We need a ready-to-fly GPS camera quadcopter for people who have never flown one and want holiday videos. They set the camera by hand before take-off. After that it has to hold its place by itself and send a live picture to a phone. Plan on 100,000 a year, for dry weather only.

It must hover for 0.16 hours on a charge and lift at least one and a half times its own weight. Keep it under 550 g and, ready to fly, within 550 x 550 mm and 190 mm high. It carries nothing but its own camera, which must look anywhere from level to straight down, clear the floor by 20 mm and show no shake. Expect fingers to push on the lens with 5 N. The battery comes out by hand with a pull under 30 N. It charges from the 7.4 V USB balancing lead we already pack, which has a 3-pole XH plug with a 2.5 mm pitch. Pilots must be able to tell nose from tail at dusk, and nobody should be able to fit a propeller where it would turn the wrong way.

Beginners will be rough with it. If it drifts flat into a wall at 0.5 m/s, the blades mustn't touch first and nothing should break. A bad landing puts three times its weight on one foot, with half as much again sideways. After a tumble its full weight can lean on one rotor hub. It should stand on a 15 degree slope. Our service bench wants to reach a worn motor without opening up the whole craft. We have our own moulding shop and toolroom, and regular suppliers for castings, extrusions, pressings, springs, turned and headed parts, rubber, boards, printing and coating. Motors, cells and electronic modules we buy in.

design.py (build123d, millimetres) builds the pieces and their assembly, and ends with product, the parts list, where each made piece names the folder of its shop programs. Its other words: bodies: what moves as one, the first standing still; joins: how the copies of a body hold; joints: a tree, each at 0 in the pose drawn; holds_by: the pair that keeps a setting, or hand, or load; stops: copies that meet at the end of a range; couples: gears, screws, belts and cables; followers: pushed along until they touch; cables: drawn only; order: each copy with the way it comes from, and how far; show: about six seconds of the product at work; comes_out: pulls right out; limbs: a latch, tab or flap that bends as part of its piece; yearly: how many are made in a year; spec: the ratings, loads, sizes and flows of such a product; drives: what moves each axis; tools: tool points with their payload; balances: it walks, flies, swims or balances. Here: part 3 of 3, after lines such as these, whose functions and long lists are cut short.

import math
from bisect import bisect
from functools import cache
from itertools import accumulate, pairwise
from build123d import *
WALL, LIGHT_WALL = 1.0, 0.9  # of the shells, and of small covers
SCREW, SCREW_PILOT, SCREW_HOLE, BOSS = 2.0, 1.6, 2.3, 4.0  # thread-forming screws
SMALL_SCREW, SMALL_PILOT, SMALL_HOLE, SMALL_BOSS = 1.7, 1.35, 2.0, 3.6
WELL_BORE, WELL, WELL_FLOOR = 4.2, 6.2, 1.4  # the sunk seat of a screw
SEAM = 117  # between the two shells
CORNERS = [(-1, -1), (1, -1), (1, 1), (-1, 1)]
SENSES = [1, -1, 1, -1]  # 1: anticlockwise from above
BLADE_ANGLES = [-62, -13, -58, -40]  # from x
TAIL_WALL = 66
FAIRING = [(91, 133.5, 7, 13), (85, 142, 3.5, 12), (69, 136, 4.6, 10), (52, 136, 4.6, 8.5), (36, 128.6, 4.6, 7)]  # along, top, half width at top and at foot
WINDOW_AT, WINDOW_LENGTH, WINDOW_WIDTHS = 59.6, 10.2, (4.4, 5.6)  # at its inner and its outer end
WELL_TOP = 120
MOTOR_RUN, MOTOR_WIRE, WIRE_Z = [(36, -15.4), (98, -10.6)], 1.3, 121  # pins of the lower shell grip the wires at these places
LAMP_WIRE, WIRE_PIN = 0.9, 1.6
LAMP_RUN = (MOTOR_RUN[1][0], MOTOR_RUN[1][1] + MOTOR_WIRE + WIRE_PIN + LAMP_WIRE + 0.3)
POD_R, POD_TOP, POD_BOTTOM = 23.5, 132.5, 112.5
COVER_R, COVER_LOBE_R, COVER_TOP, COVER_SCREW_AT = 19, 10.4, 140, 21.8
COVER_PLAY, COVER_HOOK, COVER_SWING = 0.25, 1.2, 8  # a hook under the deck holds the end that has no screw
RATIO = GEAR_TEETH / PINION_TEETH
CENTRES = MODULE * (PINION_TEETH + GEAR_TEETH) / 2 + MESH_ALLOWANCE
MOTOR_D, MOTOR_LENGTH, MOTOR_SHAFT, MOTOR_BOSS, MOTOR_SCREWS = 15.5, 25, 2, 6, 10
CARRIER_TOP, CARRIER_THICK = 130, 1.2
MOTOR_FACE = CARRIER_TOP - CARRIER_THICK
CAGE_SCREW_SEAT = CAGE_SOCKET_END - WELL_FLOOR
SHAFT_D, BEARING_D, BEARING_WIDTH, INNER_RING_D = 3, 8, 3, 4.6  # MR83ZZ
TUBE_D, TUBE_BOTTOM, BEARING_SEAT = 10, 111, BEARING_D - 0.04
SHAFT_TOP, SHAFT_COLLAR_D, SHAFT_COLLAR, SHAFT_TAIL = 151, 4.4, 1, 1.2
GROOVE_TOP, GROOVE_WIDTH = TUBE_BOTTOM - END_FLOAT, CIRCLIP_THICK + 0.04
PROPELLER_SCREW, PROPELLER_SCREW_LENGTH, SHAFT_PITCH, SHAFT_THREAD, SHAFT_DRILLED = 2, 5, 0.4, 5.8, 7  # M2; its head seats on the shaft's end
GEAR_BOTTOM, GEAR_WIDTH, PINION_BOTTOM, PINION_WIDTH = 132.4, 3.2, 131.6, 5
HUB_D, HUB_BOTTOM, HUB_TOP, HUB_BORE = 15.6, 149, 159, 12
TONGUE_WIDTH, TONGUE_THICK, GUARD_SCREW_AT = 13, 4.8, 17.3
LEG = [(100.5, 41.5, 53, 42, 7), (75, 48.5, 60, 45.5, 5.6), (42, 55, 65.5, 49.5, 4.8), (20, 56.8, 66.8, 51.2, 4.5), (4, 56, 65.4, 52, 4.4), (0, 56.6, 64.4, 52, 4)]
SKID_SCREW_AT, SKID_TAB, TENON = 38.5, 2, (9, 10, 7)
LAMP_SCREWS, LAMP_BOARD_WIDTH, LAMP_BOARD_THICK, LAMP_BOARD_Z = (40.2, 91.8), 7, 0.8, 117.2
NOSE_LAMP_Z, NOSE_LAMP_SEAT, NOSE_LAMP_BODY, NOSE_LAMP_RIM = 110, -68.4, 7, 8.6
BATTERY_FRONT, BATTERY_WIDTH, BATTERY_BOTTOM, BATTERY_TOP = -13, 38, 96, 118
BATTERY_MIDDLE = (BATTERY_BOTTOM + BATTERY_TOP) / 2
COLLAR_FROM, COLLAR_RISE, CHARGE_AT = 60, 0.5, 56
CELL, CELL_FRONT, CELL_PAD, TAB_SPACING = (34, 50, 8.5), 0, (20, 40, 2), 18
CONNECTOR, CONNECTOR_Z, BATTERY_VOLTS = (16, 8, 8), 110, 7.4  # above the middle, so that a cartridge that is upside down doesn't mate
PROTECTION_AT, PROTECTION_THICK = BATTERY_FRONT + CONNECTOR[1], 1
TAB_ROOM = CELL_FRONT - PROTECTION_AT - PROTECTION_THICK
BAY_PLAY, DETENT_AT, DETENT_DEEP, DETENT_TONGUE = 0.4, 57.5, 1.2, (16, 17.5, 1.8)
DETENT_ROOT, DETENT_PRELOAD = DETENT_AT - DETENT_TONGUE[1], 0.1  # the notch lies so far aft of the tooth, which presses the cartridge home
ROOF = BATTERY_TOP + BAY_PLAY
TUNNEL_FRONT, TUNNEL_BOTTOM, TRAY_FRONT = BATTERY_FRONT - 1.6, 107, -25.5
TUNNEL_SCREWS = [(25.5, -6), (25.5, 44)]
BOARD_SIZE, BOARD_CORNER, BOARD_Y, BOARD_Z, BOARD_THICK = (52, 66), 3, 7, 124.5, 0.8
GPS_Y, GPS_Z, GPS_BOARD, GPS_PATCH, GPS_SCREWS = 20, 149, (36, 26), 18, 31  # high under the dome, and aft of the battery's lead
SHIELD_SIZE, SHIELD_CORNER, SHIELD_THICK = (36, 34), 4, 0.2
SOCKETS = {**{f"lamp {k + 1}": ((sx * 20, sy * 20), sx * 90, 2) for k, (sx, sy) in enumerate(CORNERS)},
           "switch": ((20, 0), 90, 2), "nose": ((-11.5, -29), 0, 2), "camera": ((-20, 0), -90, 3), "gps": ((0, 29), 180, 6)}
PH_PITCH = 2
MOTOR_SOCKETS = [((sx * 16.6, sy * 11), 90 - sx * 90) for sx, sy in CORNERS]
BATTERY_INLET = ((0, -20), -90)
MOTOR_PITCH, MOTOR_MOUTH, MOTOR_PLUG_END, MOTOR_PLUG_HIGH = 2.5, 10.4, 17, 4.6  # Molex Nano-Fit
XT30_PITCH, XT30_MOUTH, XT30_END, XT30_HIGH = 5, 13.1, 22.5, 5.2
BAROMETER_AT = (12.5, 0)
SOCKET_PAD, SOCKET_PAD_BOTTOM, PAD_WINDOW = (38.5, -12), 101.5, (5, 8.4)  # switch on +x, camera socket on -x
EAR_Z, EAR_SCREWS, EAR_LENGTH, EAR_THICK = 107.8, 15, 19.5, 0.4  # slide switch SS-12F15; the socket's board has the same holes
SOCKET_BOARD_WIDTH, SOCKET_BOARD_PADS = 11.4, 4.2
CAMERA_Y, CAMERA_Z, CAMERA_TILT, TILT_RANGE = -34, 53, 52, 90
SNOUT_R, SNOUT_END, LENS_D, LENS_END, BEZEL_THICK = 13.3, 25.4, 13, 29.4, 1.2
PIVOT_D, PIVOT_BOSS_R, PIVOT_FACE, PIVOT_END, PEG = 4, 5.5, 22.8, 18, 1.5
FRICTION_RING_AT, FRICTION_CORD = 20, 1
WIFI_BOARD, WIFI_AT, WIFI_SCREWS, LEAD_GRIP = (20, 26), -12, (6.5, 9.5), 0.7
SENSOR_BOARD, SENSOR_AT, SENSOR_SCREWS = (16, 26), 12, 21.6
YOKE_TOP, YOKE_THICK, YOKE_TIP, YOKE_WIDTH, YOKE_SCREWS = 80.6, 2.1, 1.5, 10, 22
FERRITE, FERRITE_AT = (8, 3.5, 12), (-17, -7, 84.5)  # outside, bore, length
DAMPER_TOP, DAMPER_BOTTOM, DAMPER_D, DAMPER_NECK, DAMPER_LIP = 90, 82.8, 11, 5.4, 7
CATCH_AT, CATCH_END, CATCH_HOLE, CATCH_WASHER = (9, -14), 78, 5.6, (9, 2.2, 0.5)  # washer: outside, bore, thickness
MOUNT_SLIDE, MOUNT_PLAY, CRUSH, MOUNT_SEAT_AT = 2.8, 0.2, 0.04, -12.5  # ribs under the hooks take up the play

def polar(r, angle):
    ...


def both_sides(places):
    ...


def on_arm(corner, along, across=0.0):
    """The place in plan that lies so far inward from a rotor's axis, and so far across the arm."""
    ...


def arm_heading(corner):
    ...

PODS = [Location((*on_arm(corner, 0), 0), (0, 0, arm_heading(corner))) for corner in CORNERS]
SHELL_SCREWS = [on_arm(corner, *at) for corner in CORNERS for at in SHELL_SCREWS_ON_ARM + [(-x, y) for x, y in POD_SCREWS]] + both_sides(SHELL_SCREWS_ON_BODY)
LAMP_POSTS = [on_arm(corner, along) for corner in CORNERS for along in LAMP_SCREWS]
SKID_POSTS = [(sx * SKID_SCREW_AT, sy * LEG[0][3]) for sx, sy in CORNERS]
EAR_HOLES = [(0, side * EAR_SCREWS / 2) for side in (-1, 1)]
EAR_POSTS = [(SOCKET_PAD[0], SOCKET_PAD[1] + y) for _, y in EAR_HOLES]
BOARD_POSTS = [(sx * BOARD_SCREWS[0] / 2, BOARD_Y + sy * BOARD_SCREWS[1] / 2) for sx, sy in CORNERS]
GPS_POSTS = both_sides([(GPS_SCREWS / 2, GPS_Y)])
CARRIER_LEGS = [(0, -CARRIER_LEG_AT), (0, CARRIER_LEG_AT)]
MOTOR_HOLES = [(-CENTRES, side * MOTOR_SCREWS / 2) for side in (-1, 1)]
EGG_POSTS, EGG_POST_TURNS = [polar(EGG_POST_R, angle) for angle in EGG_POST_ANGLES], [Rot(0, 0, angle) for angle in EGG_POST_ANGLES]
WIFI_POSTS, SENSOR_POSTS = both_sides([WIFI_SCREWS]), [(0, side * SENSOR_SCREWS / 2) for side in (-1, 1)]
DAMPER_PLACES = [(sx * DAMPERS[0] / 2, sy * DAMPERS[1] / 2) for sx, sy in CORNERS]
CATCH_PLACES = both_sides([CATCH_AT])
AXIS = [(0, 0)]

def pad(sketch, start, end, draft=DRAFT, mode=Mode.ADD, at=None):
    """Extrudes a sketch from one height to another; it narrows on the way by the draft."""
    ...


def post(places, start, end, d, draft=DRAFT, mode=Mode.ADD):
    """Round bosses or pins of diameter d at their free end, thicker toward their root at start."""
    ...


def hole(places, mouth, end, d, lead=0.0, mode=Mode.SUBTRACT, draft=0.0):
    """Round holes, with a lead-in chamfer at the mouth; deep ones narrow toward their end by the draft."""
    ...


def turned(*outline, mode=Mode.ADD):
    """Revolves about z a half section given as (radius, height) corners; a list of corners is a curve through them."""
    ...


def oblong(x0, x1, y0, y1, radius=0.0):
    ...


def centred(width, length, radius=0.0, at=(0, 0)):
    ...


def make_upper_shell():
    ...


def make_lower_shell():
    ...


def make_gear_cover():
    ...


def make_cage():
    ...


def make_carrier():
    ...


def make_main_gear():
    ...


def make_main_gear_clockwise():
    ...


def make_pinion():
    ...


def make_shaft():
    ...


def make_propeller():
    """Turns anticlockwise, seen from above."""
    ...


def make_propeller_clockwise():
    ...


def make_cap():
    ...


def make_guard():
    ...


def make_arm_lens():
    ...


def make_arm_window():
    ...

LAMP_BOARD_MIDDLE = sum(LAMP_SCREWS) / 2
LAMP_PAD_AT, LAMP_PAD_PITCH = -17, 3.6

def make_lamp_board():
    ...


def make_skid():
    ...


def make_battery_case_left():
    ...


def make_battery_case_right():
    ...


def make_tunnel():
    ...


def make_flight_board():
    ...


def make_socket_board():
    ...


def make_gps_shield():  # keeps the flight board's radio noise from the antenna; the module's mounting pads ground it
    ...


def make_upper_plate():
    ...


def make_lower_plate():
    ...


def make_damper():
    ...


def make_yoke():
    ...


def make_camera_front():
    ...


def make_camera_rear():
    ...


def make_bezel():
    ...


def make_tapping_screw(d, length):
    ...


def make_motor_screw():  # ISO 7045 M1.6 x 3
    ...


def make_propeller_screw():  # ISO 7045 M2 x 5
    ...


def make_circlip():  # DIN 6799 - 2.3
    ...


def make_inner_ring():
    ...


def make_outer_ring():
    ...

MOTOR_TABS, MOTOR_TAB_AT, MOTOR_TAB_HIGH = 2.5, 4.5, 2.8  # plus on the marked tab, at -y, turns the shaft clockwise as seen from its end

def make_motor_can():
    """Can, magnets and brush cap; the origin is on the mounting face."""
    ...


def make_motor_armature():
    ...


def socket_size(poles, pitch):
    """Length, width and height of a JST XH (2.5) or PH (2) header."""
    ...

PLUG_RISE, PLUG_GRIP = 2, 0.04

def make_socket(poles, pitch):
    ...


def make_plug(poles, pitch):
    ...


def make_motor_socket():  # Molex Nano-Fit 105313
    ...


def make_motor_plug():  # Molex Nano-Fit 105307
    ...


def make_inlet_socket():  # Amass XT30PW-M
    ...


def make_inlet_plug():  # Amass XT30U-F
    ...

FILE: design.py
SWITCH_TRAVEL, SWITCH_HIGH, SWITCH_PINS = 3, 8.4, 3


@cache
def make_switch_case():
    """The origin is on the face of the ears; the knob points down."""
    with BuildPart() as case:
        pad(centred(5.7, EAR_LENGTH, 1), 0, EAR_THICK, 0)
        pad(centred(5.7, 11.5), EAR_THICK, 5.2, 0)
        pad(centred(0.5, 1), 5.2, SWITCH_HIGH, 0, at=[Pos(0, k * SWITCH_PINS) for k in (-1, 0, 1)])
        pad(centred(3.2, 3.2 + SWITCH_TRAVEL), 0, EAR_THICK, 0, Mode.SUBTRACT)
        pad(centred(4.8, 7 + SWITCH_TRAVEL), EAR_THICK, 3.6, 0, Mode.SUBTRACT)
        hole(EAR_HOLES, 0, EAR_THICK, 2.2)
    return case.part


@cache
def make_switch_slider():
    with BuildPart() as slider:
        pad(centred(3, 3), -8, EAR_THICK + 0.05, 0)
        pad(centred(4.7, 7), EAR_THICK + 0.05, 3.55, 0)
    return slider.part


@cache
def make_ferrite():
    outside, bore, length = FERRITE
    with BuildPart() as sleeve:
        post(AXIS, -length / 2, length / 2, outside, 0)
        hole(AXIS, -length / 2, length / 2, bore)
    return sleeve.part


@cache
def make_cell_pad():
    with BuildPart() as foam:
        pad(centred(*CELL_PAD[:2]), 0, CELL_PAD[2], 0)
    return foam.part


@cache
def make_tab_spacer():  # keeps the board off the cells, and the folded tabs apart
    with BuildPart() as foam:
        Box(8, TAB_ROOM, 14)
    return foam.part


@cache
def make_barometer_foam():  # keeps draught and light off the sensor
    with BuildPart() as foam:
        pad(centred(5, 4.6), 0, 3, 0)
        pad(centred(2.8, 2.8), 0, 1.1, 0, Mode.SUBTRACT)
    return foam.part


@cache
def make_lamp_holder():
    r, rim = NOSE_LAMP_BODY / 2 - 0.1, NOSE_LAMP_RIM / 2 - 0.05
    with BuildPart() as holder:
        turned((2.55, -4), (r, -4), (r, 0), (rim, 0), (rim, 2), (rim - 0.6, 2.6), (2.55, 0.6))
    return holder.part


@cache
def make_led():  # 5 mm
    with BuildPart() as led:
        turned((0, 0), (2.9, 0), (2.9, 1), (2.5, 1), [(2.5, 6.1), (1.77, 7.87), (0, 8.6)])
        pad(centred(0.5, 0.5), 0, -4, 0, at=[Pos(-1.25, 0), Pos(1.25, 0)])
    return led.part


@cache
def make_cell():
    with BuildPart() as cell:
        Box(*CELL)
        fillet(cell.edges().filter_by(Axis.Y), 1.5)
    return cell.part


@cache
def make_protection_board():
    with BuildPart() as board:
        Box(BATTERY_WIDTH - 2 * WALL - 0.3, PROTECTION_THICK, BATTERY_TOP - BATTERY_BOTTOM - 2 * WALL - 0.7)
        with Locations((-11.5, -1, 0), (11.5, -1, 0)):
            Box(5, 1.2, 6)
    return board.part


BLADES, BLADE_LEAD = (6, 0.8, 6, 3.6), 0.6  # spacing, thickness, length, height; the funnel of each slot


@cache
def make_battery_plug():
    """The craft's half of the blade connector; the origin is on the mating face."""
    spacing, thick, length, high = BLADES
    with BuildPart() as plug:
        with Locations((0, -CONNECTOR[1] / 2, 0)):
            Box(*CONNECTOR)
        with Locations(*[(side * CONNECTOR[0] / 2, TUNNEL_FRONT - BATTERY_FRONT - 0.6, 0) for side in (-1, 1)]):
            Box(2.2, 1.5, CONNECTOR[2], mode=Mode.SUBTRACT)
        with Locations(*[(side * spacing / 2, length / 2, 0) for side in (-1, 1)], *[(side * spacing / 2, -CONNECTOR[1], 0) for side in (-1, 1)]):
            Box(thick, length, high)
        chamfer([edge for face in plug.faces().group_by(Axis.Y)[-1] for edge in face.edges()], 0.25)
    return plug.part


@cache
def make_battery_socket():
    spacing, thick, length, high = BLADES
    with BuildPart() as socket:
        pad(oblong(1.5 - CONNECTOR[0] / 2, CONNECTOR[0] / 2 - 1.5, 0, 2), 1.2 - CONNECTOR[2] / 2, CONNECTOR[2] / 2 - 1.2, 0)
        pad(oblong(-CONNECTOR[0] / 2, CONNECTOR[0] / 2, WALL + 0.1, CONNECTOR[1]), -CONNECTOR[2] / 2, CONNECTOR[2] / 2, 0)
        with Locations(*[(side * spacing / 2, 0, 0) for side in (-1, 1)]):
            Box(thick + 0.1, 2 * length + 1, high + 0.2, mode=Mode.SUBTRACT)
        funnel = centred(thick + 0.1 + 2 * BLADE_LEAD, high + 0.2 + 2 * BLADE_LEAD)
        pad(funnel, 0, -2 * BLADE_LEAD, 28, Mode.SUBTRACT, [Pos(side * spacing / 2, 0) * Plane.XZ.location for side in (-1, 1)])
    return socket.part


@cache
def make_gps_module():
    with BuildPart() as module:
        pad(centred(*GPS_BOARD, 2), 0, 1, 0)
        pad(centred(GPS_PATCH, GPS_PATCH, 2, (0, -3)), 1, 5, 0)
        pad(centred(10, 4, at=(0, GPS_BOARD[1] / 2 - 2)), 1, 4, 0)
        hole(both_sides([(GPS_SCREWS / 2, 0)]), 0, 1, SCREW_HOLE)
    return module.part


@cache
def make_lens_module():
    r, seat = LENS_D / 2, SNOUT_END - 3.2
    with BuildPart() as module:
        turned((0, seat - 4), (r + 1, seat - 4), (r + 1, seat), (r, seat), (r, LENS_END - 0.4), (r - 0.4, LENS_END), (r - 1.6, LENS_END),
               [(r - 2.4, LENS_END - 1.4), (2.2, LENS_END - 0.7), (0, LENS_END - 0.4)])
        pad(centred(14, 14, 1), SENSOR_AT + 1, seat - 4, 0)
        pad(centred(*SENSOR_BOARD, 1.5), SENSOR_AT, SENSOR_AT + 1, 0)
        hole(SENSOR_POSTS, SENSOR_AT, SENSOR_AT + 1, SMALL_HOLE)
    return module.part


@cache
def make_wifi_module():
    with BuildPart() as module:
        pad(centred(*WIFI_BOARD, 2), 0, 1, 0)
        pad(centred(15, 13, 0.5), 1, 3.2, 0)
        hole(WIFI_POSTS, 0, 1, SMALL_HOLE)
    return module.part


@cache
def make_catch_washer():
    outside, bore, thick = CATCH_WASHER
    with BuildPart() as washer:
        post(AXIS, 0, thick, outside, 0)
        hole(AXIS, 0, thick, bore)
    return washer.part


@cache
def make_friction_ring():  # O-ring 4 x 1
    with BuildPart() as ring:
        Torus((PIVOT_D + FRICTION_CORD) / 2, FRICTION_CORD / 2)
    return ring.part


# Where the pieces stand

UPSIDE_DOWN = Rot(180, 0, 0)
GEAR_TURNS = [angle - arm_heading(corner) for angle, corner in zip(BLADE_ANGLES, CORNERS)]
ROTORS = [pod * Rot(0, 0, turn) for pod, turn in zip(PODS, GEAR_TURNS)]
MOTORS = [pod * Pos(-CENTRES, 0, MOTOR_FACE) for pod in PODS]
ARMATURES = [motor * Rot(0, 0, 180 - RATIO * turn) for motor, turn in zip(MOTORS, GEAR_TURNS)]
BEARINGS = [pod * Pos(0, 0, z) for pod in PODS for z in (TUBE_BOTTOM, CARRIER_TOP - BEARING_WIDTH)]
LAMP_BOARDS = [pod * Pos(-LAMP_BOARD_MIDDLE, 0, LAMP_BOARD_Z + LAMP_BOARD_THICK) * UPSIDE_DOWN for pod in PODS]
BOARD_TOP = BOARD_Z + BOARD_THICK

HEADERS = {name: Pos(x, BOARD_Y + y, BOARD_TOP) * Rot(0, 0, turn) for name, ((x, y), turn, _) in SOCKETS.items()}
*MOTOR_HEADERS, INLET = [Pos(x, BOARD_Y + y, BOARD_TOP) * Rot(0, 0, turn) for (x, y), turn in (*MOTOR_SOCKETS, BATTERY_INLET)]
SMALL_HEADERS = [HEADERS[name] for name in ("lamp 1", "lamp 2", "lamp 3", "lamp 4", "switch", "nose")]
BELLY_BOARD = Pos(-SOCKET_PAD[0], SOCKET_PAD[1], EAR_Z + LAMP_BOARD_THICK) * UPSIDE_DOWN
BELLY_SOCKET = BELLY_BOARD * Pos(0, 0, LAMP_BOARD_THICK) * Rot(0, 0, 90)
CELLS = Pos(0, CELL_FRONT + CELL[1] / 2, BATTERY_MIDDLE)
CHARGE_SOCKET_FLOOR = socket_size(3, 2.5)[2] - BATTERY_WIDTH / 2
NOSE = Pos(0, NOSE_LAMP_SEAT, NOSE_LAMP_Z) * Rot(90, 0, 0)
MOUNT = Pos(0, CAMERA_Y)
EGG = Pos(0, CAMERA_Y, CAMERA_Z) * Rot(90 + CAMERA_TILT, 0, 0)


def from_above(places, z):
    return [Pos(x, y, z) for x, y in places]


def from_below(places, z):
    return [Pos(x, y, z) * UPSIDE_DOWN for x, y in places]


if __name__ == "__main__":
    screw, long_screw, small_screw = make_tapping_screw(SCREW, 6), make_tapping_screw(SCREW, 8), make_tapping_screw(SMALL_SCREW, 5)
    assembly = Compound(children=[
        Location() * make_lower_shell(),  # Lower shell-1
        Location() * make_upper_shell(),  # Upper shell-1
        *[place * screw for place in from_below(SHELL_SCREWS, WELL_TOP - 1 - WELL_FLOOR)],  # Shell screw
        *[pod * make_cage() for pod in PODS],  # Cage
        *[pod * make_carrier() for pod in PODS],  # Drive carrier
        *[pod * place * long_screw for pod in PODS for place in from_below(CARRIER_LEGS, CAGE_SCREW_SEAT)],  # Cage screw
        *[place * make_outer_ring() for place in BEARINGS],  # Bearing outer ring
        *[place * make_inner_ring() for place in BEARINGS],  # Bearing inner ring
        *[rotor * Pos(0, 0, GROOVE_TOP - GROOVE_WIDTH) * make_circlip() for rotor in ROTORS],  # Circlip
        *[rotor * make_shaft() for rotor in ROTORS],  # Propeller shaft
        *[rotor * make_main_gear() for rotor in ROTORS[::2]],  # Main gear anticlockwise
        *[rotor * make_main_gear_clockwise() for rotor in ROTORS[1::2]],  # Main gear clockwise
        *[motor * make_motor_can() for motor in MOTORS],  # Motor stator
        *[armature * make_motor_armature() for armature in ARMATURES],  # Motor rotor
        *[armature * Pos(0, 0, PINION_BOTTOM - MOTOR_FACE) * make_pinion() for armature in ARMATURES],  # Pinion
        *[pod * place * make_motor_screw() for pod in PODS for place in from_above(MOTOR_HOLES, CARRIER_TOP)],  # Motor screw
        *[pod * make_gear_cover() for pod in PODS],  # Gear cover
        *[pod * Pos(-COVER_SCREW_AT, 0, COVER_TOP - 1.7) * small_screw for pod in PODS],  # Cover screw
        ROTORS[0] * make_propeller(),  # Front propeller anticlockwise-1
        ROTORS[1] * make_propeller_clockwise(),  # Front propeller clockwise-1
        ROTORS[2] * make_propeller(),  # Rear propeller anticlockwise-1
        ROTORS[3] * make_propeller_clockwise(),  # Rear propeller clockwise-1
        *[rotor * Pos(0, 0, SHAFT_TOP) * make_propeller_screw() for rotor in ROTORS],  # Propeller screw
        *[rotor * Pos(0, 0, HUB_TOP) * make_cap() for rotor in ROTORS],  # Hub cap
        *[pod * make_guard() for pod in PODS],  # Guard
        *[pod * Pos(GUARD_SCREW_AT, 0, SEAM - WELL_FLOOR) * UPSIDE_DOWN * screw for pod in PODS],  # Guard screw
        *[Rot(0, 0, turn) * make_skid() for turn in (0, 180)],  # Skid
        *[place * screw for place in from_below(SKID_POSTS, LEG[0][0] - SKID_TAB)],  # Skid screw
        *[pod * make_arm_lens() for pod in PODS],  # Arm lens
        *[pod * Pos(-WINDOW_AT, 0, FAIRING[2][1] - WALL) * make_arm_window() for pod in PODS],  # Arm window
        *[place * make_lamp_board() for place in LAMP_BOARDS[:2]],  # Green lamp board
        *[place * make_lamp_board() for place in LAMP_BOARDS[2:]],  # Red lamp board
        *[place * small_screw for place in from_above(LAMP_POSTS, LAMP_BOARD_Z + LAMP_BOARD_THICK)],  # Lamp screw
        NOSE * make_lamp_holder(),  # Nose lamp holder-1
        NOSE * Pos(0, 0, -5) * make_led(),  # Nose lamp-1
        Pos(*SOCKET_PAD, EAR_Z) * make_switch_case(),  # Power switch-1
        Pos(SOCKET_PAD[0], SOCKET_PAD[1] - SWITCH_TRAVEL / 2, EAR_Z) * make_switch_slider(),  # Switch slider-1
        *[place * small_screw for place in from_above(EAR_POSTS, EAR_Z + EAR_THICK)],  # Switch screw
        BELLY_BOARD * make_socket_board(),  # Socket board-1
        *[BELLY_BOARD * place * small_screw for place in from_below(EAR_HOLES, 0)],  # Socket screw
        Location() * make_tunnel(),  # Battery tunnel-1
        *[place * screw for place in from_above(both_sides(TUNNEL_SCREWS), ROOF + WALL)],  # Tunnel screw
        Pos(0, BATTERY_FRONT, CONNECTOR_Z) * make_battery_plug(),  # Battery plug-1
        Location() * make_battery_case_left(),  # Battery case left-1
        Location() * make_battery_case_right(),  # Battery case right-1
        *[CELLS * Pos(0, 0, side * CELL[2] / 2) * make_cell() for side in (-1, 1)],  # Cell
        *[CELLS * Rot(turn, 0, 0) * Pos(0, 0, CELL[2]) * make_cell_pad() for turn in (180, 0)],  # Cell pad
        Pos(0, CELL_FRONT - TAB_ROOM / 2, BATTERY_MIDDLE) * make_tab_spacer(),  # Tab spacer-1
        Pos(0, PROTECTION_AT + PROTECTION_THICK / 2, BATTERY_MIDDLE) * make_protection_board(),  # Protection board-1
        Pos(0, BATTERY_FRONT, CONNECTOR_Z) * make_battery_socket(),  # Battery socket-1
        Pos(CHARGE_SOCKET_FLOOR, CHARGE_AT, BATTERY_MIDDLE) * Rot(0, -90, 0) * make_socket(3, 2.5),  # Charging socket-1
        Pos(0, BOARD_Y, BOARD_Z) * make_flight_board(),  # Flight board-1
        *[place * screw for place in from_above(BOARD_POSTS, BOARD_TOP)],  # Board screw
        Pos(BAROMETER_AT[0], BOARD_Y + BAROMETER_AT[1], BOARD_TOP) * make_barometer_foam(),  # Barometer foam-1
        *[place * make_motor_socket() for place in MOTOR_HEADERS],  # Motor socket
        *[place * make_motor_plug() for place in MOTOR_HEADERS],  # Motor plug
        INLET * make_inlet_socket(),  # Inlet socket-1
        INLET * make_inlet_plug(),  # Inlet plug-1
        *[place * make_socket(2, 2) for place in SMALL_HEADERS],  # Two-pole socket
        *[place * make_plug(2, 2) for place in SMALL_HEADERS],  # Two-pole plug
        *[place * make_socket(3, 2) for place in (HEADERS["camera"], BELLY_SOCKET)],  # Three-pole socket
        *[place * make_plug(3, 2) for place in (HEADERS["camera"], BELLY_SOCKET)],  # Three-pole plug
        HEADERS["gps"] * make_socket(6, 2),  # Six-pole socket-1
        HEADERS["gps"] * make_plug(6, 2),  # Six-pole plug-1
        Pos(0, GPS_Y, GPS_Z) * make_gps_module(),  # GPS module-1
        Pos(0, GPS_Y, GPS_Z - SHIELD_THICK) * make_gps_shield(),  # GPS shield-1
        *[place * screw for place in from_below(GPS_POSTS, GPS_Z - SHIELD_THICK)],  # GPS screw
        MOUNT * make_upper_plate(),  # Upper mount plate-1
        *[MOUNT * place * make_damper() for place in from_above(DAMPER_PLACES, (DAMPER_TOP + DAMPER_BOTTOM) / 2)],  # Damper
        MOUNT * make_lower_plate(),  # Lower mount plate-1
        MOUNT * make_yoke(),  # Yoke-1
        *[MOUNT * place * make_tapping_screw(SMALL_SCREW, 6) for place in from_below(both_sides([(YOKE_SCREWS / 2, 0)]), YOKE_TOP - YOKE_THICK)],  # Yoke screw
        *[MOUNT * place * make_catch_washer() for place in from_below(CATCH_PLACES, CATCH_END)],  # Catch washer
        *[MOUNT * place * small_screw for place in from_below(CATCH_PLACES, CATCH_END - CATCH_WASHER[2])],  # Catch screw
        *[Pos(side * FRICTION_RING_AT, CAMERA_Y, CAMERA_Z) * Rot(0, 90, 0) * make_friction_ring() for side in (-1, 1)],  # Friction ring
        EGG * make_camera_front(),  # Camera front shell-1
        EGG * make_camera_rear(),  # Camera rear shell-1
        *[EGG * place * small_screw for place in from_above(EGG_POSTS, 1 + WELL_FLOOR)],  # Camera screw
        EGG * Pos(0, 0, SNOUT_END) * make_bezel(),  # Lens bezel-1
        EGG * make_lens_module(),  # Lens module-1
        *[EGG * place * small_screw for place in from_below(SENSOR_POSTS, SENSOR_AT)],  # Sensor screw
        EGG * Pos(0, 0, WIFI_AT) * make_wifi_module(),  # Wi-Fi module-1
        *[EGG * place * small_screw for place in from_above(WIFI_POSTS, WIFI_AT + 1)],  # Wi-Fi screw
        Pos(*FERRITE_AT) * Rot(0, 90, 0) * make_ferrite(),  # Ferrite sleeve-1
    ])


# Wiring

def wire(d, colour, corners, bodies=("frame",), least_bend=3.5):
    """A wire along straight runs, rounded at each corner; the last of bodies holds for all further corners."""
    corners = [Vector(*corner) for corner in corners]
    ways = [(b - a).normalized() for a, b in pairwise(corners)]
    body = lambda k: bodies[min(k, len(bodies) - 1)]
    through = [(body(0), corners[0], ways[0])]
    for k, (before, after) in enumerate(pairwise(ways), 1):
        back = max(3.3 * d, least_bend) * math.tan(math.radians(before.get_angle(after)) / 2)
        through += [(body(k), corners[k] - before * back, before), (body(k), corners[k] + after * back, after)]
    through.append((body(len(ways)), corners[-1], ways[-1]))
    return {"d": d, "finish": f"{colour} plastic", "through": [[name, [round(v, 2) for v in point], [round(v, 3) for v in way]] for name, point, way in through]}


def lead(d, colours, pitch, corners, bodies=("frame",), ends=(None, None), twist=None):
    """Wires side by side; at the first and last two corners they spread to the pitch of what they end on.

    twist: the corner on the way to which they change sides, one over the other."""
    pitches = [ends[0] or pitch] * 2 + [pitch] * (len(corners) - 4) + [ends[1] or pitch] * 2
    sides = [Vector(a[1] - b[1], b[0] - a[0]) for a, b in pairwise(corners)]
    side = next(side for side in sides if side.length > 0.1).normalized()
    for k, level_side in enumerate(sides):
        sides[k] = side = level_side.normalized() if level_side.length > 0.1 else side
        if k and side.dot(sides[k - 1]) < -0.5:
            sides[k] = side = -side
    mitres = [(a + b) / (1 + max(a.dot(b), 0)) for a, b in pairwise([sides[0], *sides, sides[-1]])]
    stations = [(Vector(*corner), mitre * pitch) for corner, mitre, pitch in zip(corners, mitres, pitches)]
    if twist:
        halfway = (stations[twist - 1][0] + stations[twist][0]) / 2
        stations[twist:] = [(halfway, Vector(0, 0, 2.5 * d)), *((corner, -across) for corner, across in stations[twist:])]
    return [wire(d, colour, [corner + across * (k - (len(colours) - 1) / 2) for corner, across in stations], bodies) for k, colour in enumerate(colours)]


def into_plug(name, low, away=(1, 0)):
    """The last corners of a lead: up beside the flight board, over, and down into its plug."""
    (x, y), _, poles = SOCKETS[name]
    y, top = y + BOARD_Y, BOARD_TOP + socket_size(poles, PH_PITCH)[2] + PLUG_RISE
    out = (x + 10 * away[0] * math.copysign(1, x), y + 10 * away[1])
    return [(*out, low), (*out, top + 5), (x, y, top + 5), (x, y, top)]


def in_egg(*point):
    return tuple((EGG * Pos(*point)).position)


def harness():
    pair, three = ["black", "red"], ["red", "white", "green"]
    tab_z, riser = MOTOR_FACE - MOTOR_LENGTH - MOTOR_TAB_HIGH + 0.6, CENTRES + MOTOR_D / 2 + 1.15
    pad_at = LAMP_BOARD_MIDDLE - LAMP_PAD_AT
    taut = [[a + (b - a) * share for a, b in zip(*MOTOR_RUN)] for share in (-0.12, 1.08)]  # straight through both grips
    cables = []
    for k, (corner, sense) in enumerate(zip(CORNERS, SENSES), 1):
        motor_in = [tuple((MOTOR_HEADERS[k - 1] * Pos(MOTOR_PLUG_END + out, 0, MOTOR_PLUG_HIGH / 2)).position) for out in (5, 0)]
        lamp_in, lamp_z = into_plug(f"lamp {k}", WIRE_Z + 1), WIRE_Z + 1
        run = [(CENTRES + MOTOR_TAB_AT - 0.5, 0, tab_z), (riser, 0, tab_z), (riser, 0, WIRE_Z), *[(*at, WIRE_Z) for at in taut]]
        along_arm = [(*on_arm(corner, along, across), z) for along, across, z in run]
        colours, twist = (["blue", "red"], None) if sense > 0 else (["white", "black"], len(along_arm))  # a twisted pair
        cables += lead(MOTOR_WIRE, colours, MOTOR_WIRE, [*along_arm, (corner[0] * 48, motor_in[0][1], motor_in[0][2] - 2), *motor_in], ends=(MOTOR_TABS, MOTOR_PITCH), twist=twist)
        run = [(pad_at, 0, LAMP_BOARD_Z + LAMP_BOARD_THICK), (pad_at, 0, lamp_z), (LAMP_RUN[0] - 5, LAMP_RUN[1], lamp_z), (LAMP_RUN[0] + 7, LAMP_RUN[1], lamp_z)]
        along_arm = [(*on_arm(corner, along, across), z) for along, across, z in run]
        cables += lead(LAMP_WIRE, pair, LAMP_WIRE, [*along_arm, (corner[0] * 40, lamp_in[0][1], lamp_z), *lamp_in], ends=(LAMP_PAD_PITCH, PH_PITCH))
    x, y = SOCKET_PAD
    for name, colours, start, pitch, twist in (("switch", ["red", "red"], (x, y + SWITCH_PINS / 2, EAR_Z + SWITCH_HIGH), SWITCH_PINS, None),
                                               ("camera", three, (SOCKET_BOARD_PADS - x, y, EAR_Z + LAMP_BOARD_THICK), LAMP_PAD_PITCH, 3)):
        plug_in, out = into_plug(name, 120), math.copysign(x + 10, start[0])
        cables += lead(0.9, colours, 2, [start, (*start[:2], 120), (out, start[1], 120), (out, plug_in[0][1], 120), *plug_in], ends=(pitch, None), twist=twist)
    cables += lead(0.9, pair, 2.5, [(0, NOSE_LAMP_SEAT + 9, NOSE_LAMP_Z), (0, -55, NOSE_LAMP_Z), (SOCKETS["nose"][0][0], -42, NOSE_LAMP_Z), *into_plug("nose", NOSE_LAMP_Z, (0, -1))])
    cups, (_, plug_y, plug_z) = BATTERY_FRONT - CONNECTOR[1] - BLADES[2] / 2, (INLET * Pos(XT30_END, 0, XT30_HIGH / 2)).position
    cables += lead(2.2, pair, XT30_PITCH, [(0, cups, CONNECTOR_Z), (0, plug_y - 8, CONNECTOR_Z), (0, plug_y - 8, plug_z), (0, plug_y, plug_z)], ends=(BLADES[0], None))
    gps_in, gps_out = into_plug("gps", 124, (0, 1)), (0, GPS_Y + GPS_BOARD[1] / 2, GPS_Z + 2.5)
    spare = [(0, 46, gps_out[2]), (0, 58, 138), (0, 58, 124)]  # lets the upper shell be lifted until the plug can be reached
    cables += lead(0.8, ["red", "black", "yellow", "green", "blue", "white"], 1.5, [gps_out, *spare, *gps_in], ends=(None, 2))
    board_back = PROTECTION_AT + PROTECTION_THICK
    for across, z in both_sides([(TAB_SPACING / 2, side * CELL[2] / 2) for side in (-1, 1)]):  # the cells' flat tabs, 6 wide, folded after soldering
        fold = [(CELL_FRONT, z), (CELL_FRONT - TAB_ROOM / 2, z), (CELL_FRONT - TAB_ROOM / 2, 1.7 * z), (board_back, 1.7 * z)]
        cables.append(wire(0.2, "silver", [(across, along, BATTERY_MIDDLE + high) for along, high in fold], ["battery"], 1))
    under_cells = BATTERY_MIDDLE - CELL[2] - 0.6
    for k, colour in enumerate(("red", "blue", "black")):
        across, pin = CELL_PAD[0] / 2 + 3.5 - 1.2 * k, BATTERY_MIDDLE + 2.5 * (1 - k)
        slack = [(across, 84, under_cells), (across - 8, 84, pin + 6), (across - 8, CHARGE_AT + 14, pin), (-2, CHARGE_AT, pin)]  # a loop in the grip
        cables.append(wire(0.9, colour, [(across, board_back, under_cells), *slack, (CHARGE_SOCKET_FLOOR, CHARGE_AT, pin)], ["battery"]))
    fold = [(0, SENSOR_AT), (0, 6), (-14, 6), (-14, -3), (0, -3), (0, WIFI_AT + 3.2)]
    cables.append(wire(0.3, "orange", [in_egg(0, *at) for at in fold], ["camera"]))
    clamped, between_plates = WIFI_AT - LEAD_GRIP / 2, DAMPER_TOP - 2.5
    out_of_egg = [in_egg(0, WIFI_SCREWS[1] - 5, clamped), in_egg(0, 25, clamped), (2.5, CAMERA_Y - 25, 79), (2, CAMERA_Y - 25, between_plates), (-6, CAMERA_Y - 8, between_plates)]
    loop = [(-6, *FERRITE_AT[1:]), (-24.5, *FERRITE_AT[1:]), (-30, y + 4, 80.5), (-37, y + 2, 80.5), (-x - 4, y, 86), (-x, y, 94), (-x, y, EAR_Z - socket_size(3, 2)[2] - PLUG_RISE)]
    return cables + lead(0.9, three, 1, out_of_egg + loop, ["camera", "camera", "frame"], (None, 2))  # the loop pays out 30 as the camera tilts


# The product

def copies(name, *numbers):
    return [f"{name}-{number}" for number in numbers]


def all_of(name, count):
    return copies(name, *range(1, count + 1))


def made(folder, material="ABS", finish="black plastic", **more):
    return {"folder": folder, "material": material, "finish": finish, **more}


def unit(name, grams, finish, material="PA6", **more):
    return {"bought": name, "grams": grams, "finish": finish, "material": material, **more}


def put(names, way=None, travel=30):
    step = {"put": [names] if isinstance(names, str) else names}
    return step | {"from": [round(v, 4) for v in way], "travel": travel} if way else step


def group(name, *steps):
    return {"group": name, "steps": list(steps)}


UP, DOWN, AFT, AHEAD, LEFT, RIGHT = (0, 0, 1), (0, 0, -1), (0, 1, 0), (0, -1, 0), (1, 0, 0), (-1, 0, 0)
SIGHT = tuple(Plane(EGG).z_dir)
BACK = tuple(-v for v in SIGHT)
FOUR = range(1, 5)
PROPELLERS = [f"{end} propeller {sense}-1" for end in ("Front", "Rear") for sense in ("anticlockwise", "clockwise")]
GEARS = [f"Main gear {sense}-{k}" for k in (1, 2) for sense in ("anticlockwise", "clockwise")]
MOTOR = "brushed DC motor 15.5 x 25 with vented can, shaft 2 h6, 7.4 V 24 W, 34000 rpm at 4.6 mN m, 0.7 ohm, with suppression capacitor"
BEARING = "ball bearing MR83ZZ 3x8x3"
SWITCH = "slide switch SS-12F15 G8, 50 V 0.5 A, with detent"
TAPPING, SMALL_TAPPING = {"bought": "TAPPING 2x6"}, {"bought": "TAPPING 1.7x5"}
PLUGS = [(f"{kind} socket-{k}", f"{kind} plug-{k}") for kind, count in (("Motor", 4), ("Inlet", 1), ("Two-pole", 6), ("Three-pole", 1), ("Six-pole", 1)) for k in range(1, count + 1)]
CAMERA = ["Camera front shell-1", "Camera rear shell-1", "Lens bezel-1", "Lens module-1", "Wi-Fi module-1", *all_of("Camera screw", 4), *all_of("Sensor screw", 2), *all_of("Wi-Fi screw", 2)]
BATTERY = ["Battery case left-1", "Battery case right-1", *all_of("Cell", 2), *all_of("Cell pad", 2), "Tab spacer-1", "Protection board-1", "Battery socket-1", "Charging socket-1"]


def drive_steps(k):
    lower, upper = ([f"Bearing outer ring-{n}", f"Bearing inner ring-{n}"] for n in (2 * k - 1, 2 * k))
    return [group(f"drive {k}", put(f"Drive carrier-{k}"), put(upper, UP, 12), put(lower, DOWN, 10),
                  group(f"motor {k}", put([f"Motor stator-{k}", f"Motor rotor-{k}"]), put(f"Pinion-{k}", UP, 10)), put(f"@motor {k}", DOWN, 30),
                  put(copies("Motor screw", 2 * k - 1, 2 * k), UP, 12),
                  group(f"spindle {k}", put(f"Propeller shaft-{k}"), put(GEARS[k - 1], UP, 25)), put(f"@spindle {k}", UP, 30),
                  put(f"Circlip-{k}", (*polar(-1, BLADE_ANGLES[k - 1]), 0), 5)),
            put(f"@drive {k}", UP, 45)]


def cover_step(k, corner):
    """The cover's hook goes under the deck first; then its other end swings down."""
    out_x, out_y = polar(1, arm_heading(corner))
    return {"put": [f"Gear cover-{k}"], "turn": {"at": [*on_arm(corner, -COVER_R - COVER_PLAY), POD_TOP - WALL], "axis": [-out_y, out_x, 0], "angle": COVER_SWING},
            "path": [[-COVER_HOOK * out_x, -COVER_HOOK * out_y, 0], [0, 0, 35]]}


product = {
    "name": "GPS camera quadcopter",
    "yearly": 100000,
    "pieces": {
        "Lower shell": made("lower_shell"), "Upper shell": made("upper_shell"), "Cage": made("cage"), "Gear cover": made("gear_cover"),  # the warning printed on the upper shell is left out
        "Drive carrier": made("carrier", "PA6-GF30"), "Pinion": made("pinion", "brass C360", "brass"),
        "Main gear anticlockwise": made("main_gear", "acetal (POM)", "white plastic"), "Main gear clockwise": made("main_gear_clockwise", "acetal (POM)", "white plastic"),
        "Propeller shaft": made("shaft", "stainless steel 304", "stainless steel",
                                threads=[{"male": False, "d": PROPELLER_SCREW, "pitch": SHAFT_PITCH, "from": [0, 0, SHAFT_TOP], "to": [0, 0, SHAFT_TOP - SHAFT_THREAD]}]),
        "Front propeller anticlockwise": made("propeller", finish="#ff8a1c plastic"), "Front propeller clockwise": made("propeller_clockwise", finish="#ff8a1c plastic"),
        "Rear propeller anticlockwise": made("propeller"), "Rear propeller clockwise": made("propeller_clockwise"),
        "Hub cap": made("cap", finish="chrome"),  # cap and bezel are vacuum-metallised, not plated
        "Guard": made("guard", "PP"), "Skid": made("skid", "PP"),
        "Arm lens": made("arm_lens", "PC", "#e4e2e6 plastic"), "Arm window": made("arm_window", "PC", "#e4e2e6 plastic"),
        "Green lamp board": made("green_lamp_board", "FR4", "white plastic"), "Red lamp board": made("red_lamp_board", "FR4", "white plastic"),
        "Battery tunnel": made("tunnel"), "Battery case left": made("battery_case_left"), "Battery case right": made("battery_case_right"),
        "Flight board": made("flight_board", "FR4", "green plastic"), "Socket board": made("socket_board", "FR4", "green plastic"),
        "GPS shield": made("gps_shield", "aluminium 1050-H14", "aluminium"),
        "Upper mount plate": made("upper_plate"), "Lower mount plate": made("lower_plate"), "Damper": made("damper", "silicone", "black rubber"), "Yoke": made("yoke"),
        "Camera front shell": made("camera_front"), "Camera rear shell": made("camera_rear"), "Lens bezel": made("bezel", finish="chrome"),
        "Motor stator": unit(MOTOR, 10, "zinc steel", "steel DC01",
                             threads=[{"male": False, "d": 1.6, "pitch": 0.35, "from": [0, y, 0], "to": [0, y, -2.4]} for _, y in MOTOR_HOLES]),
        "Motor rotor": unit(MOTOR, 6, "copper", "steel C45"),
        "Bearing outer ring": unit(BEARING, 0.5, "steel", "bearing steel 100Cr6"), "Bearing inner ring": unit(BEARING, 0.2, "steel", "bearing steel 100Cr6"),
        "Motor screw": {"bought": "ISO7045 M1.6x3"}, "Propeller screw": {"bought": "ISO7045 M2x5"},  # both set with thread-locking lacquer
        "Circlip": {"bought": "DIN6799 2.3"}, "Cage screw": {"bought": "TAPPING 2x8"}, "Yoke screw": {"bought": "TAPPING 1.7x6", "finish": "blackened steel"},
        "Skid screw": TAPPING | {"finish": "blackened steel"}, **{f"{place} screw": TAPPING for place in ("Shell", "Guard", "Tunnel", "Board", "GPS")},
        **{f"{place} screw": SMALL_TAPPING for place in ("Cover", "Lamp", "Switch", "Socket", "Camera", "Sensor", "Wi-Fi", "Catch")},
        "Friction ring": {"bought": "ORING 4x1"},
        "Catch washer": unit("washer 2.2 x 9 x 0.5", 0.23, "zinc steel", "steel DC01"),
        "Nose lamp": {"bought": "LED 5", "finish": "clear"}, "Nose lamp holder": unit("reflector holder for a 5 mm LED", 0.2, "chrome", "ABS"),
        "Power switch": unit(SWITCH, 0.8, "steel"), "Switch slider": unit(SWITCH, 0.2, "black plastic"),
        "Cell": unit("lithium-polymer cell 853450, 3.7 V 1200 mAh 25 C", 27, "aluminium", "aluminium 1050-H14"),
        "Cell pad": unit("self-adhesive foam pad 20 x 40 x 2", 0.1, "black rubber", "foam"),  # squeezed to 1.4; the cells may swell into it
        "Tab spacer": unit("double-sided adhesive foam block 8 x 14 x 4", 0.03, "black rubber", "foam"),
        "Barometer foam": unit("self-adhesive open-cell foam hood 5 x 4.6 x 3", 0.01, "black rubber", "foam"),
        "Protection board": unit("2S protection and balancing board 20 A with thermistor", 1.8, "green plastic", "FR4"),
        "Battery plug": unit("keyed blade connector 20 A, plug", 1.6, "red plastic"), "Battery socket": unit("keyed blade connector 20 A, socket with 0.6 lead-in", 1.6, "red plastic"),
        "Motor socket": unit("Molex Nano-Fit right-angle header, 2 poles, 8 A", 0.3, "black plastic"), "Motor plug": unit("Molex Nano-Fit plug, 2 poles, 8 A", 0.3, "black plastic"),
        "Inlet socket": unit("XT30PW-M board socket, 2 poles, 15 A, 30 A peak", 1.1, "yellow plastic"), "Inlet plug": unit("XT30U-F plug, 2 poles, 15 A, 30 A peak", 0.9, "yellow plastic"),
        **{f"{word}-pole {half}": unit(f"JST PH {name}, {poles} poles", 0.06 * poles, "white plastic")
           for word, poles in (("Two", 2), ("Three", 3), ("Six", 6)) for half, name in (("socket", "header"), ("plug", "plug"))},
        "Charging socket": unit("JST XH header, 3 poles", 0.3, "white plastic"),
        "Ferrite sleeve": unit("ferrite sleeve 8 x 3.5 x 12", 2.3, "black plastic", "sintered steel"),
        "GPS module": unit("GPS and compass module with ceramic patch antenna, masked underside and grounded mounting pads, 3.3 V 0.15 W", 6, "#c9b18f plastic", "FR4"),
        "Lens module": unit("camera module with wide-angle lens, 3.3 V 0.2 W", 4, "#241c1c plastic", "PC"),
        "Wi-Fi module": unit("Wi-Fi video module with antenna, 7.4 V 1 W", 3, "green plastic", "FR4"),
    },
    "bodies": {
        "frame": ["Lower shell-1"],
        **{f"rotor {k}": [f"Propeller shaft-{k}", GEARS[k - 1], f"Circlip-{k}", *copies("Bearing inner ring", 2 * k - 1, 2 * k), PROPELLERS[k - 1],
                          f"Propeller screw-{k}", f"Hub cap-{k}"] for k in FOUR},
        **{f"armature {k}": [f"Motor rotor-{k}", f"Pinion-{k}"] for k in FOUR},
        "camera": CAMERA,
        "slider": ["Switch slider-1"],
        "battery": BATTERY,
    },
    "joins": [
        # Each outer ring is pressed to its shoulder, and its balls hold the inner ring; the shaft slides in these, between its collar and its circlip
        *[[f"Bearing outer ring-{n}", f"Drive carrier-{(n + 1) // 2}", "press"] for n in range(1, 9)],
        *[join for k in FOUR for join in ([f"Pinion-{k}", f"Motor rotor-{k}", "press"], [GEARS[k - 1], f"Propeller shaft-{k}", "press"], [f"Circlip-{k}", f"Propeller shaft-{k}", "snap"],
                                          [f"Hub cap-{k}", PROPELLERS[k - 1], "snap"], [f"Arm window-{k}", "Upper shell-1", "glue"])],
        *[[socket, "Flight board-1", "solder"] for socket, _ in PLUGS], ["Three-pole socket-2", "Socket board-1", "solder"], ["Barometer foam-1", "Flight board-1", "glue"],
        *[[plug, socket, "press"] for socket, plug in [*PLUGS, ("Three-pole socket-2", "Three-pole plug-2")]],  # contacts and a friction lock hold each plug, and a hand pulls it
        ["Nose lamp holder-1", "Lower shell-1", "glue"], ["Nose lamp-1", "Nose lamp holder-1", "glue"],
        ["Battery case left-1", "Battery case right-1", "weld"],  # ultrasonic; the ridge that melts is left off
        ["Cell-1", "Cell-2", "glue"], ["Cell pad-1", "Cell-1", "glue"], ["Cell pad-2", "Cell-2", "glue"], ["Cell pad-1", "Battery case right-1", "glue"],  # by tape
        ["Tab spacer-1", "Cell-1", "glue"], ["Tab spacer-1", "Protection board-1", "glue"],
        ["Battery socket-1", "Protection board-1", "solder"], ["Charging socket-1", "Battery case right-1", "glue"],
        ["Upper mount plate-1", "Lower shell-1", "snap"],
        *[[f"Damper-{k}", plate, "snap"] for k in FOUR for plate in ("Upper mount plate-1", "Lower mount plate-1")],  # its soft lips are pulled through
        ["Lens bezel-1", "Camera front shell-1", "glue"],
    ],
    "joints": [
        *[{"name": f"rotor {k}", "type": "hinge", "on": "frame", "moves": f"rotor {k}", "at": [*on_arm(corner, 0), CARRIER_TOP], "axis": UP} for k, corner in zip(FOUR, CORNERS)],
        *[{"name": f"motor {k}", "type": "hinge", "on": "frame", "moves": f"armature {k}", "at": [*on_arm(corner, CENTRES), MOTOR_FACE], "axis": UP} for k, corner in zip(FOUR, CORNERS)],
        {"name": "camera tilt", "type": "hinge", "on": "frame", "moves": "camera", "at": [0, CAMERA_Y, CAMERA_Z], "axis": LEFT,
         "range": [-CAMERA_TILT, TILT_RANGE - CAMERA_TILT], "holds_by": ["Friction ring-1", "Camera front shell-1"]},
        {"name": "power", "type": "slide", "on": "frame", "moves": "slider", "at": [*SOCKET_PAD, EAR_Z], "axis": AFT, "range": [0, SWITCH_TRAVEL],
         "holds_by": ["Power switch-1", "Switch slider-1"]},
        {"name": "battery", "type": "slide", "on": "frame", "moves": "battery", "at": [0, BATTERY_FRONT, BATTERY_MIDDLE], "axis": AFT, "range": [0, TAIL_WALL - BATTERY_FRONT],
         "comes_out": True, "holds_by": ["Battery tunnel-1", "Battery case left-1"]},
    ],
    "limbs": [{"name": "detent", "of": "Battery tunnel-1", "at": [0, DETENT_ROOT, ROOF + DETENT_TONGUE[2] / 2], "axis": LEFT, "range": [0, 4.5],
               "box": [[-DETENT_TONGUE[0] / 2 - 0.5, DETENT_ROOT, BATTERY_TOP - 2], [DETENT_TONGUE[0] / 2 + 0.5, DETENT_AT + 3.8, ROOF + 2]]}],
    "followers": [{"joint": "detent", "between": ["detent", "Battery case left-1"], "toward": -1}],
    "stops": [{"joint": "camera tilt", "at": -CAMERA_TILT, "between": ["Camera front shell-1", "Yoke-1"]},
              {"joint": "camera tilt", "at": TILT_RANGE - CAMERA_TILT, "between": ["Camera rear shell-1", "Yoke-1"]},
              *[{"joint": "power", "at": at, "between": ["Switch slider-1", "Power switch-1"]} for at in (0, SWITCH_TRAVEL)],
              {"joint": "battery", "at": 0, "between": ["Battery case left-1", "Battery plug-1"]}],
    "couples": [{"follows": f"motor {k}", "drive": f"rotor {k}", "ratio": -RATIO, "between": [f"Pinion-{k}", GEARS[k - 1]]} for k in FOUR],
    # At 4,500 rpm each propeller takes 33 mN m and lifts 2.1 N, 1.75 times the weight in all; the craft hovers at 3,400 rpm and 19 mN m, for 10 minutes.
    # Through 7.5 to 1 the motor then takes 1.85 A and loses 2.4 W, which the air from the main gear's vanes and the propeller carries off.
    "drives": [{"joint": f"rotor {k}", "by": [f"Motor stator-{k}", f"Motor rotor-{k}"], "rated": 0.019, "peak": 0.033, "speed": 4500 * 6, "brake": False} for k in FOUR],
    "tools": [{"on": "Lens module-1", "at": in_egg(0, 0, LENS_END), "payload_kg": 0}],  # it carries nothing but its own camera
    "balances": True,

    # Rails: VBAT, 7.4 V from the two cells through their protection board, the blade connector, the XT30 inlet J1 and the 20 A fuse F1; 6 A in hover, 13.5 A at peak.
    #        VSW, 7.4 V, 0.4 A, from VBAT through the 0.75 A resettable fuse F2 and the power switch.  +3V3, 0.1 A, from VSW through the regulator U1.
    # Motors 1 to 4: VBAT, low-side MOSFETs Q1 to Q4 with flyback diodes, 3.2 A at full speed, 8 A plugs J2 to J5, twisted 22 AWG pairs through the arms.
    #        Red or white is on pin 2, VBAT. The motor's marked tab takes red under an anticlockwise rotor, and black under a clockwise one.
    #        The controller reads each motor's current at a 20 milliohm shunt and holds it to 4 A; a rotor that stays at that limit for half a second is blocked, and all four stop.
    # Arm lamps: VSW, switched by Q5 (front) and Q6 (rear), J6 to J9.  Nose lamp: VSW through a resistor, J11.  Camera: VSW through the 0.35 A resettable fuse F3, ground and trigger, J12 and the socket board in the belly.
    #        Red is plus on every lamp's lead. The camera's leads run pin to pin: 1 red, plus; 2 white, trigger; 3 green, ground.
    # GPS and compass: +3V3, serial and I2C, J13.  Gyroscope, barometer and radio are on the flight board.  There are no brakes or encoders.
    # Charging: out of the craft, from a USB balancing lead (left out) through the XH socket and the protection board.
    # Stop: the transmitter's stop command, or the power switch (J10), takes the gate drive away, and resistors hold the MOSFETs off.
    "cables": harness(),
    "order": [
        put("Lower shell-1"),
        *[step for k in FOUR for step in drive_steps(k)],
        put(all_of("Arm lens", 4), UP), put(all_of("Green lamp board", 2) + all_of("Red lamp board", 2), UP, 10), put(all_of("Lamp screw", 8), UP, 10),
        put("Nose lamp holder-1", AHEAD, 12), {"put": ["Nose lamp-1"], "path": [[0, 12, 0], [0, 0, 20]]},
        put(["Power switch-1", "Switch slider-1"], UP), put(all_of("Switch screw", 2), UP, 15),
        group("belly socket", put("Socket board-1"), put("Three-pole socket-2", DOWN, 10)), put("@belly socket", UP), put(all_of("Socket screw", 2), UP, 15),
        group("tunnel", put("Battery tunnel-1"), put("Battery plug-1", DOWN, 15)), put("@tunnel", UP), put(all_of("Tunnel screw", 4), UP, 12),
        group("board", put("Flight board-1"), put([socket for socket, _ in PLUGS], UP, 10), put("Barometer foam-1", UP, 10)),
        put("@board", UP, 10), put(all_of("Board screw", 4), UP, 15),
        *[put(f"Motor plug-{k}", (corner[0], 0, 0), 10) for k, corner in zip(FOUR, CORNERS)], put("Inlet plug-1", AHEAD, 10),
        put([plug for _, plug in PLUGS if "pole" in plug], UP, 12),
        group("top", put("Upper shell-1"), put(all_of("Arm window", 4), DOWN), put("GPS module-1", DOWN, 40), put("GPS shield-1", DOWN, 40), put(all_of("GPS screw", 2), DOWN, 40)),
        put("@top", UP, 45), put(all_of("Shell screw", len(SHELL_SCREWS)), DOWN, 35),
        *[cover_step(k, corner) for k, corner in zip(FOUR, CORNERS)], put(all_of("Cover screw", 4), UP, 10),
        put(all_of("Cage", 4), DOWN), put(all_of("Cage screw", 8), DOWN, 25),  # two screws free a cage; with propeller and cover off, the drive then lifts out of the shut shells
        *[put(f"Guard-{k}", (*polar(1, arm_heading(corner)), 0), 25) for k, corner in zip(FOUR, CORNERS)], put(all_of("Guard screw", 4), DOWN, 35),
        put(all_of("Skid", 2), DOWN, 15), put(all_of("Skid screw", 4), DOWN, 12),
        group("camera", put("Yoke-1"), put("Lower mount plate-1", UP, 10), put(all_of("Yoke screw", 2), DOWN, 10),
              put(all_of("Damper", 4), UP, 10), put("Upper mount plate-1", UP, 10), put(all_of("Catch washer", 2), DOWN, 10), put(all_of("Catch screw", 2), DOWN, 10),
              put("Friction ring-1", LEFT, 8), put("Friction ring-2", RIGHT, 8),
              group("camera rear", put("Camera rear shell-1"), put("Wi-Fi module-1", SIGHT, 20), put(all_of("Wi-Fi screw", 2), SIGHT, 20)),
              {"put": ["@camera rear"], "path": [[round(1.5 * v, 3) for v in BACK], [0, 50, 0]]},
              group("camera front", put("Camera front shell-1"), put("Lens module-1", BACK, 35), put(all_of("Sensor screw", 2), BACK, 20), put("Lens bezel-1", SIGHT, 10)),
              put("@camera front", SIGHT, 30), put(all_of("Camera screw", 4), SIGHT, 30)),
        {"put": ["@camera"], "path": [[0, MOUNT_SLIDE, 0], [0, 0, -10]]},
        put("Ferrite sleeve-1", DOWN, 10), put("Three-pole plug-2", DOWN, 10),  # both come on the camera's lead
        put(PROPELLERS, UP, 25), put(all_of("Propeller screw", 4), UP, 15), put(all_of("Hub cap", 4), UP, 10),
        group("cartridge", put("Battery case right-1"), put("Charging socket-1", RIGHT, 12),
              # The pack is soldered on the bench; its balancing wires reach the socket while it lies beside the case, and the lid carries no wire
              group("pack", put("Cell-1"), put("Cell-2", UP, 10), put("Cell pad-1", DOWN, 10), put("Cell pad-2", UP, 10), put("Tab spacer-1", AHEAD, 10),
                    group("protection", put("Protection board-1"), put("Battery socket-1", AHEAD, 10)), put("@protection", AHEAD, 10)),
              put("@pack", LEFT, 40), put("Battery case left-1", LEFT, 25)),
        put("@cartridge", AFT, 110),
    ],
    "show": [  # the camera is set by hand before take-off
        {"move": {"camera tilt": TILT_RANGE - CAMERA_TILT}, "seconds": 0.6},
        {"move": {"camera tilt": -CAMERA_TILT}, "seconds": 1},
        {"move": {"power": SWITCH_TRAVEL}, "seconds": 0.3},
        {"light": True, "seconds": 0.4},
        {"move": {f"rotor {k}": 360 * sense for k, sense in zip(FOUR, SENSES)}, "seconds": 1, "steady": True},
        {"move": {f"rotor {k}": 2880 * sense for k, sense in zip(FOUR, SENSES)}, "seconds": 2.8, "steady": True},
    ],
    "spec": {"grams": 420, "volts": BATTERY_VOLTS, "run_hours": 0.16},
}
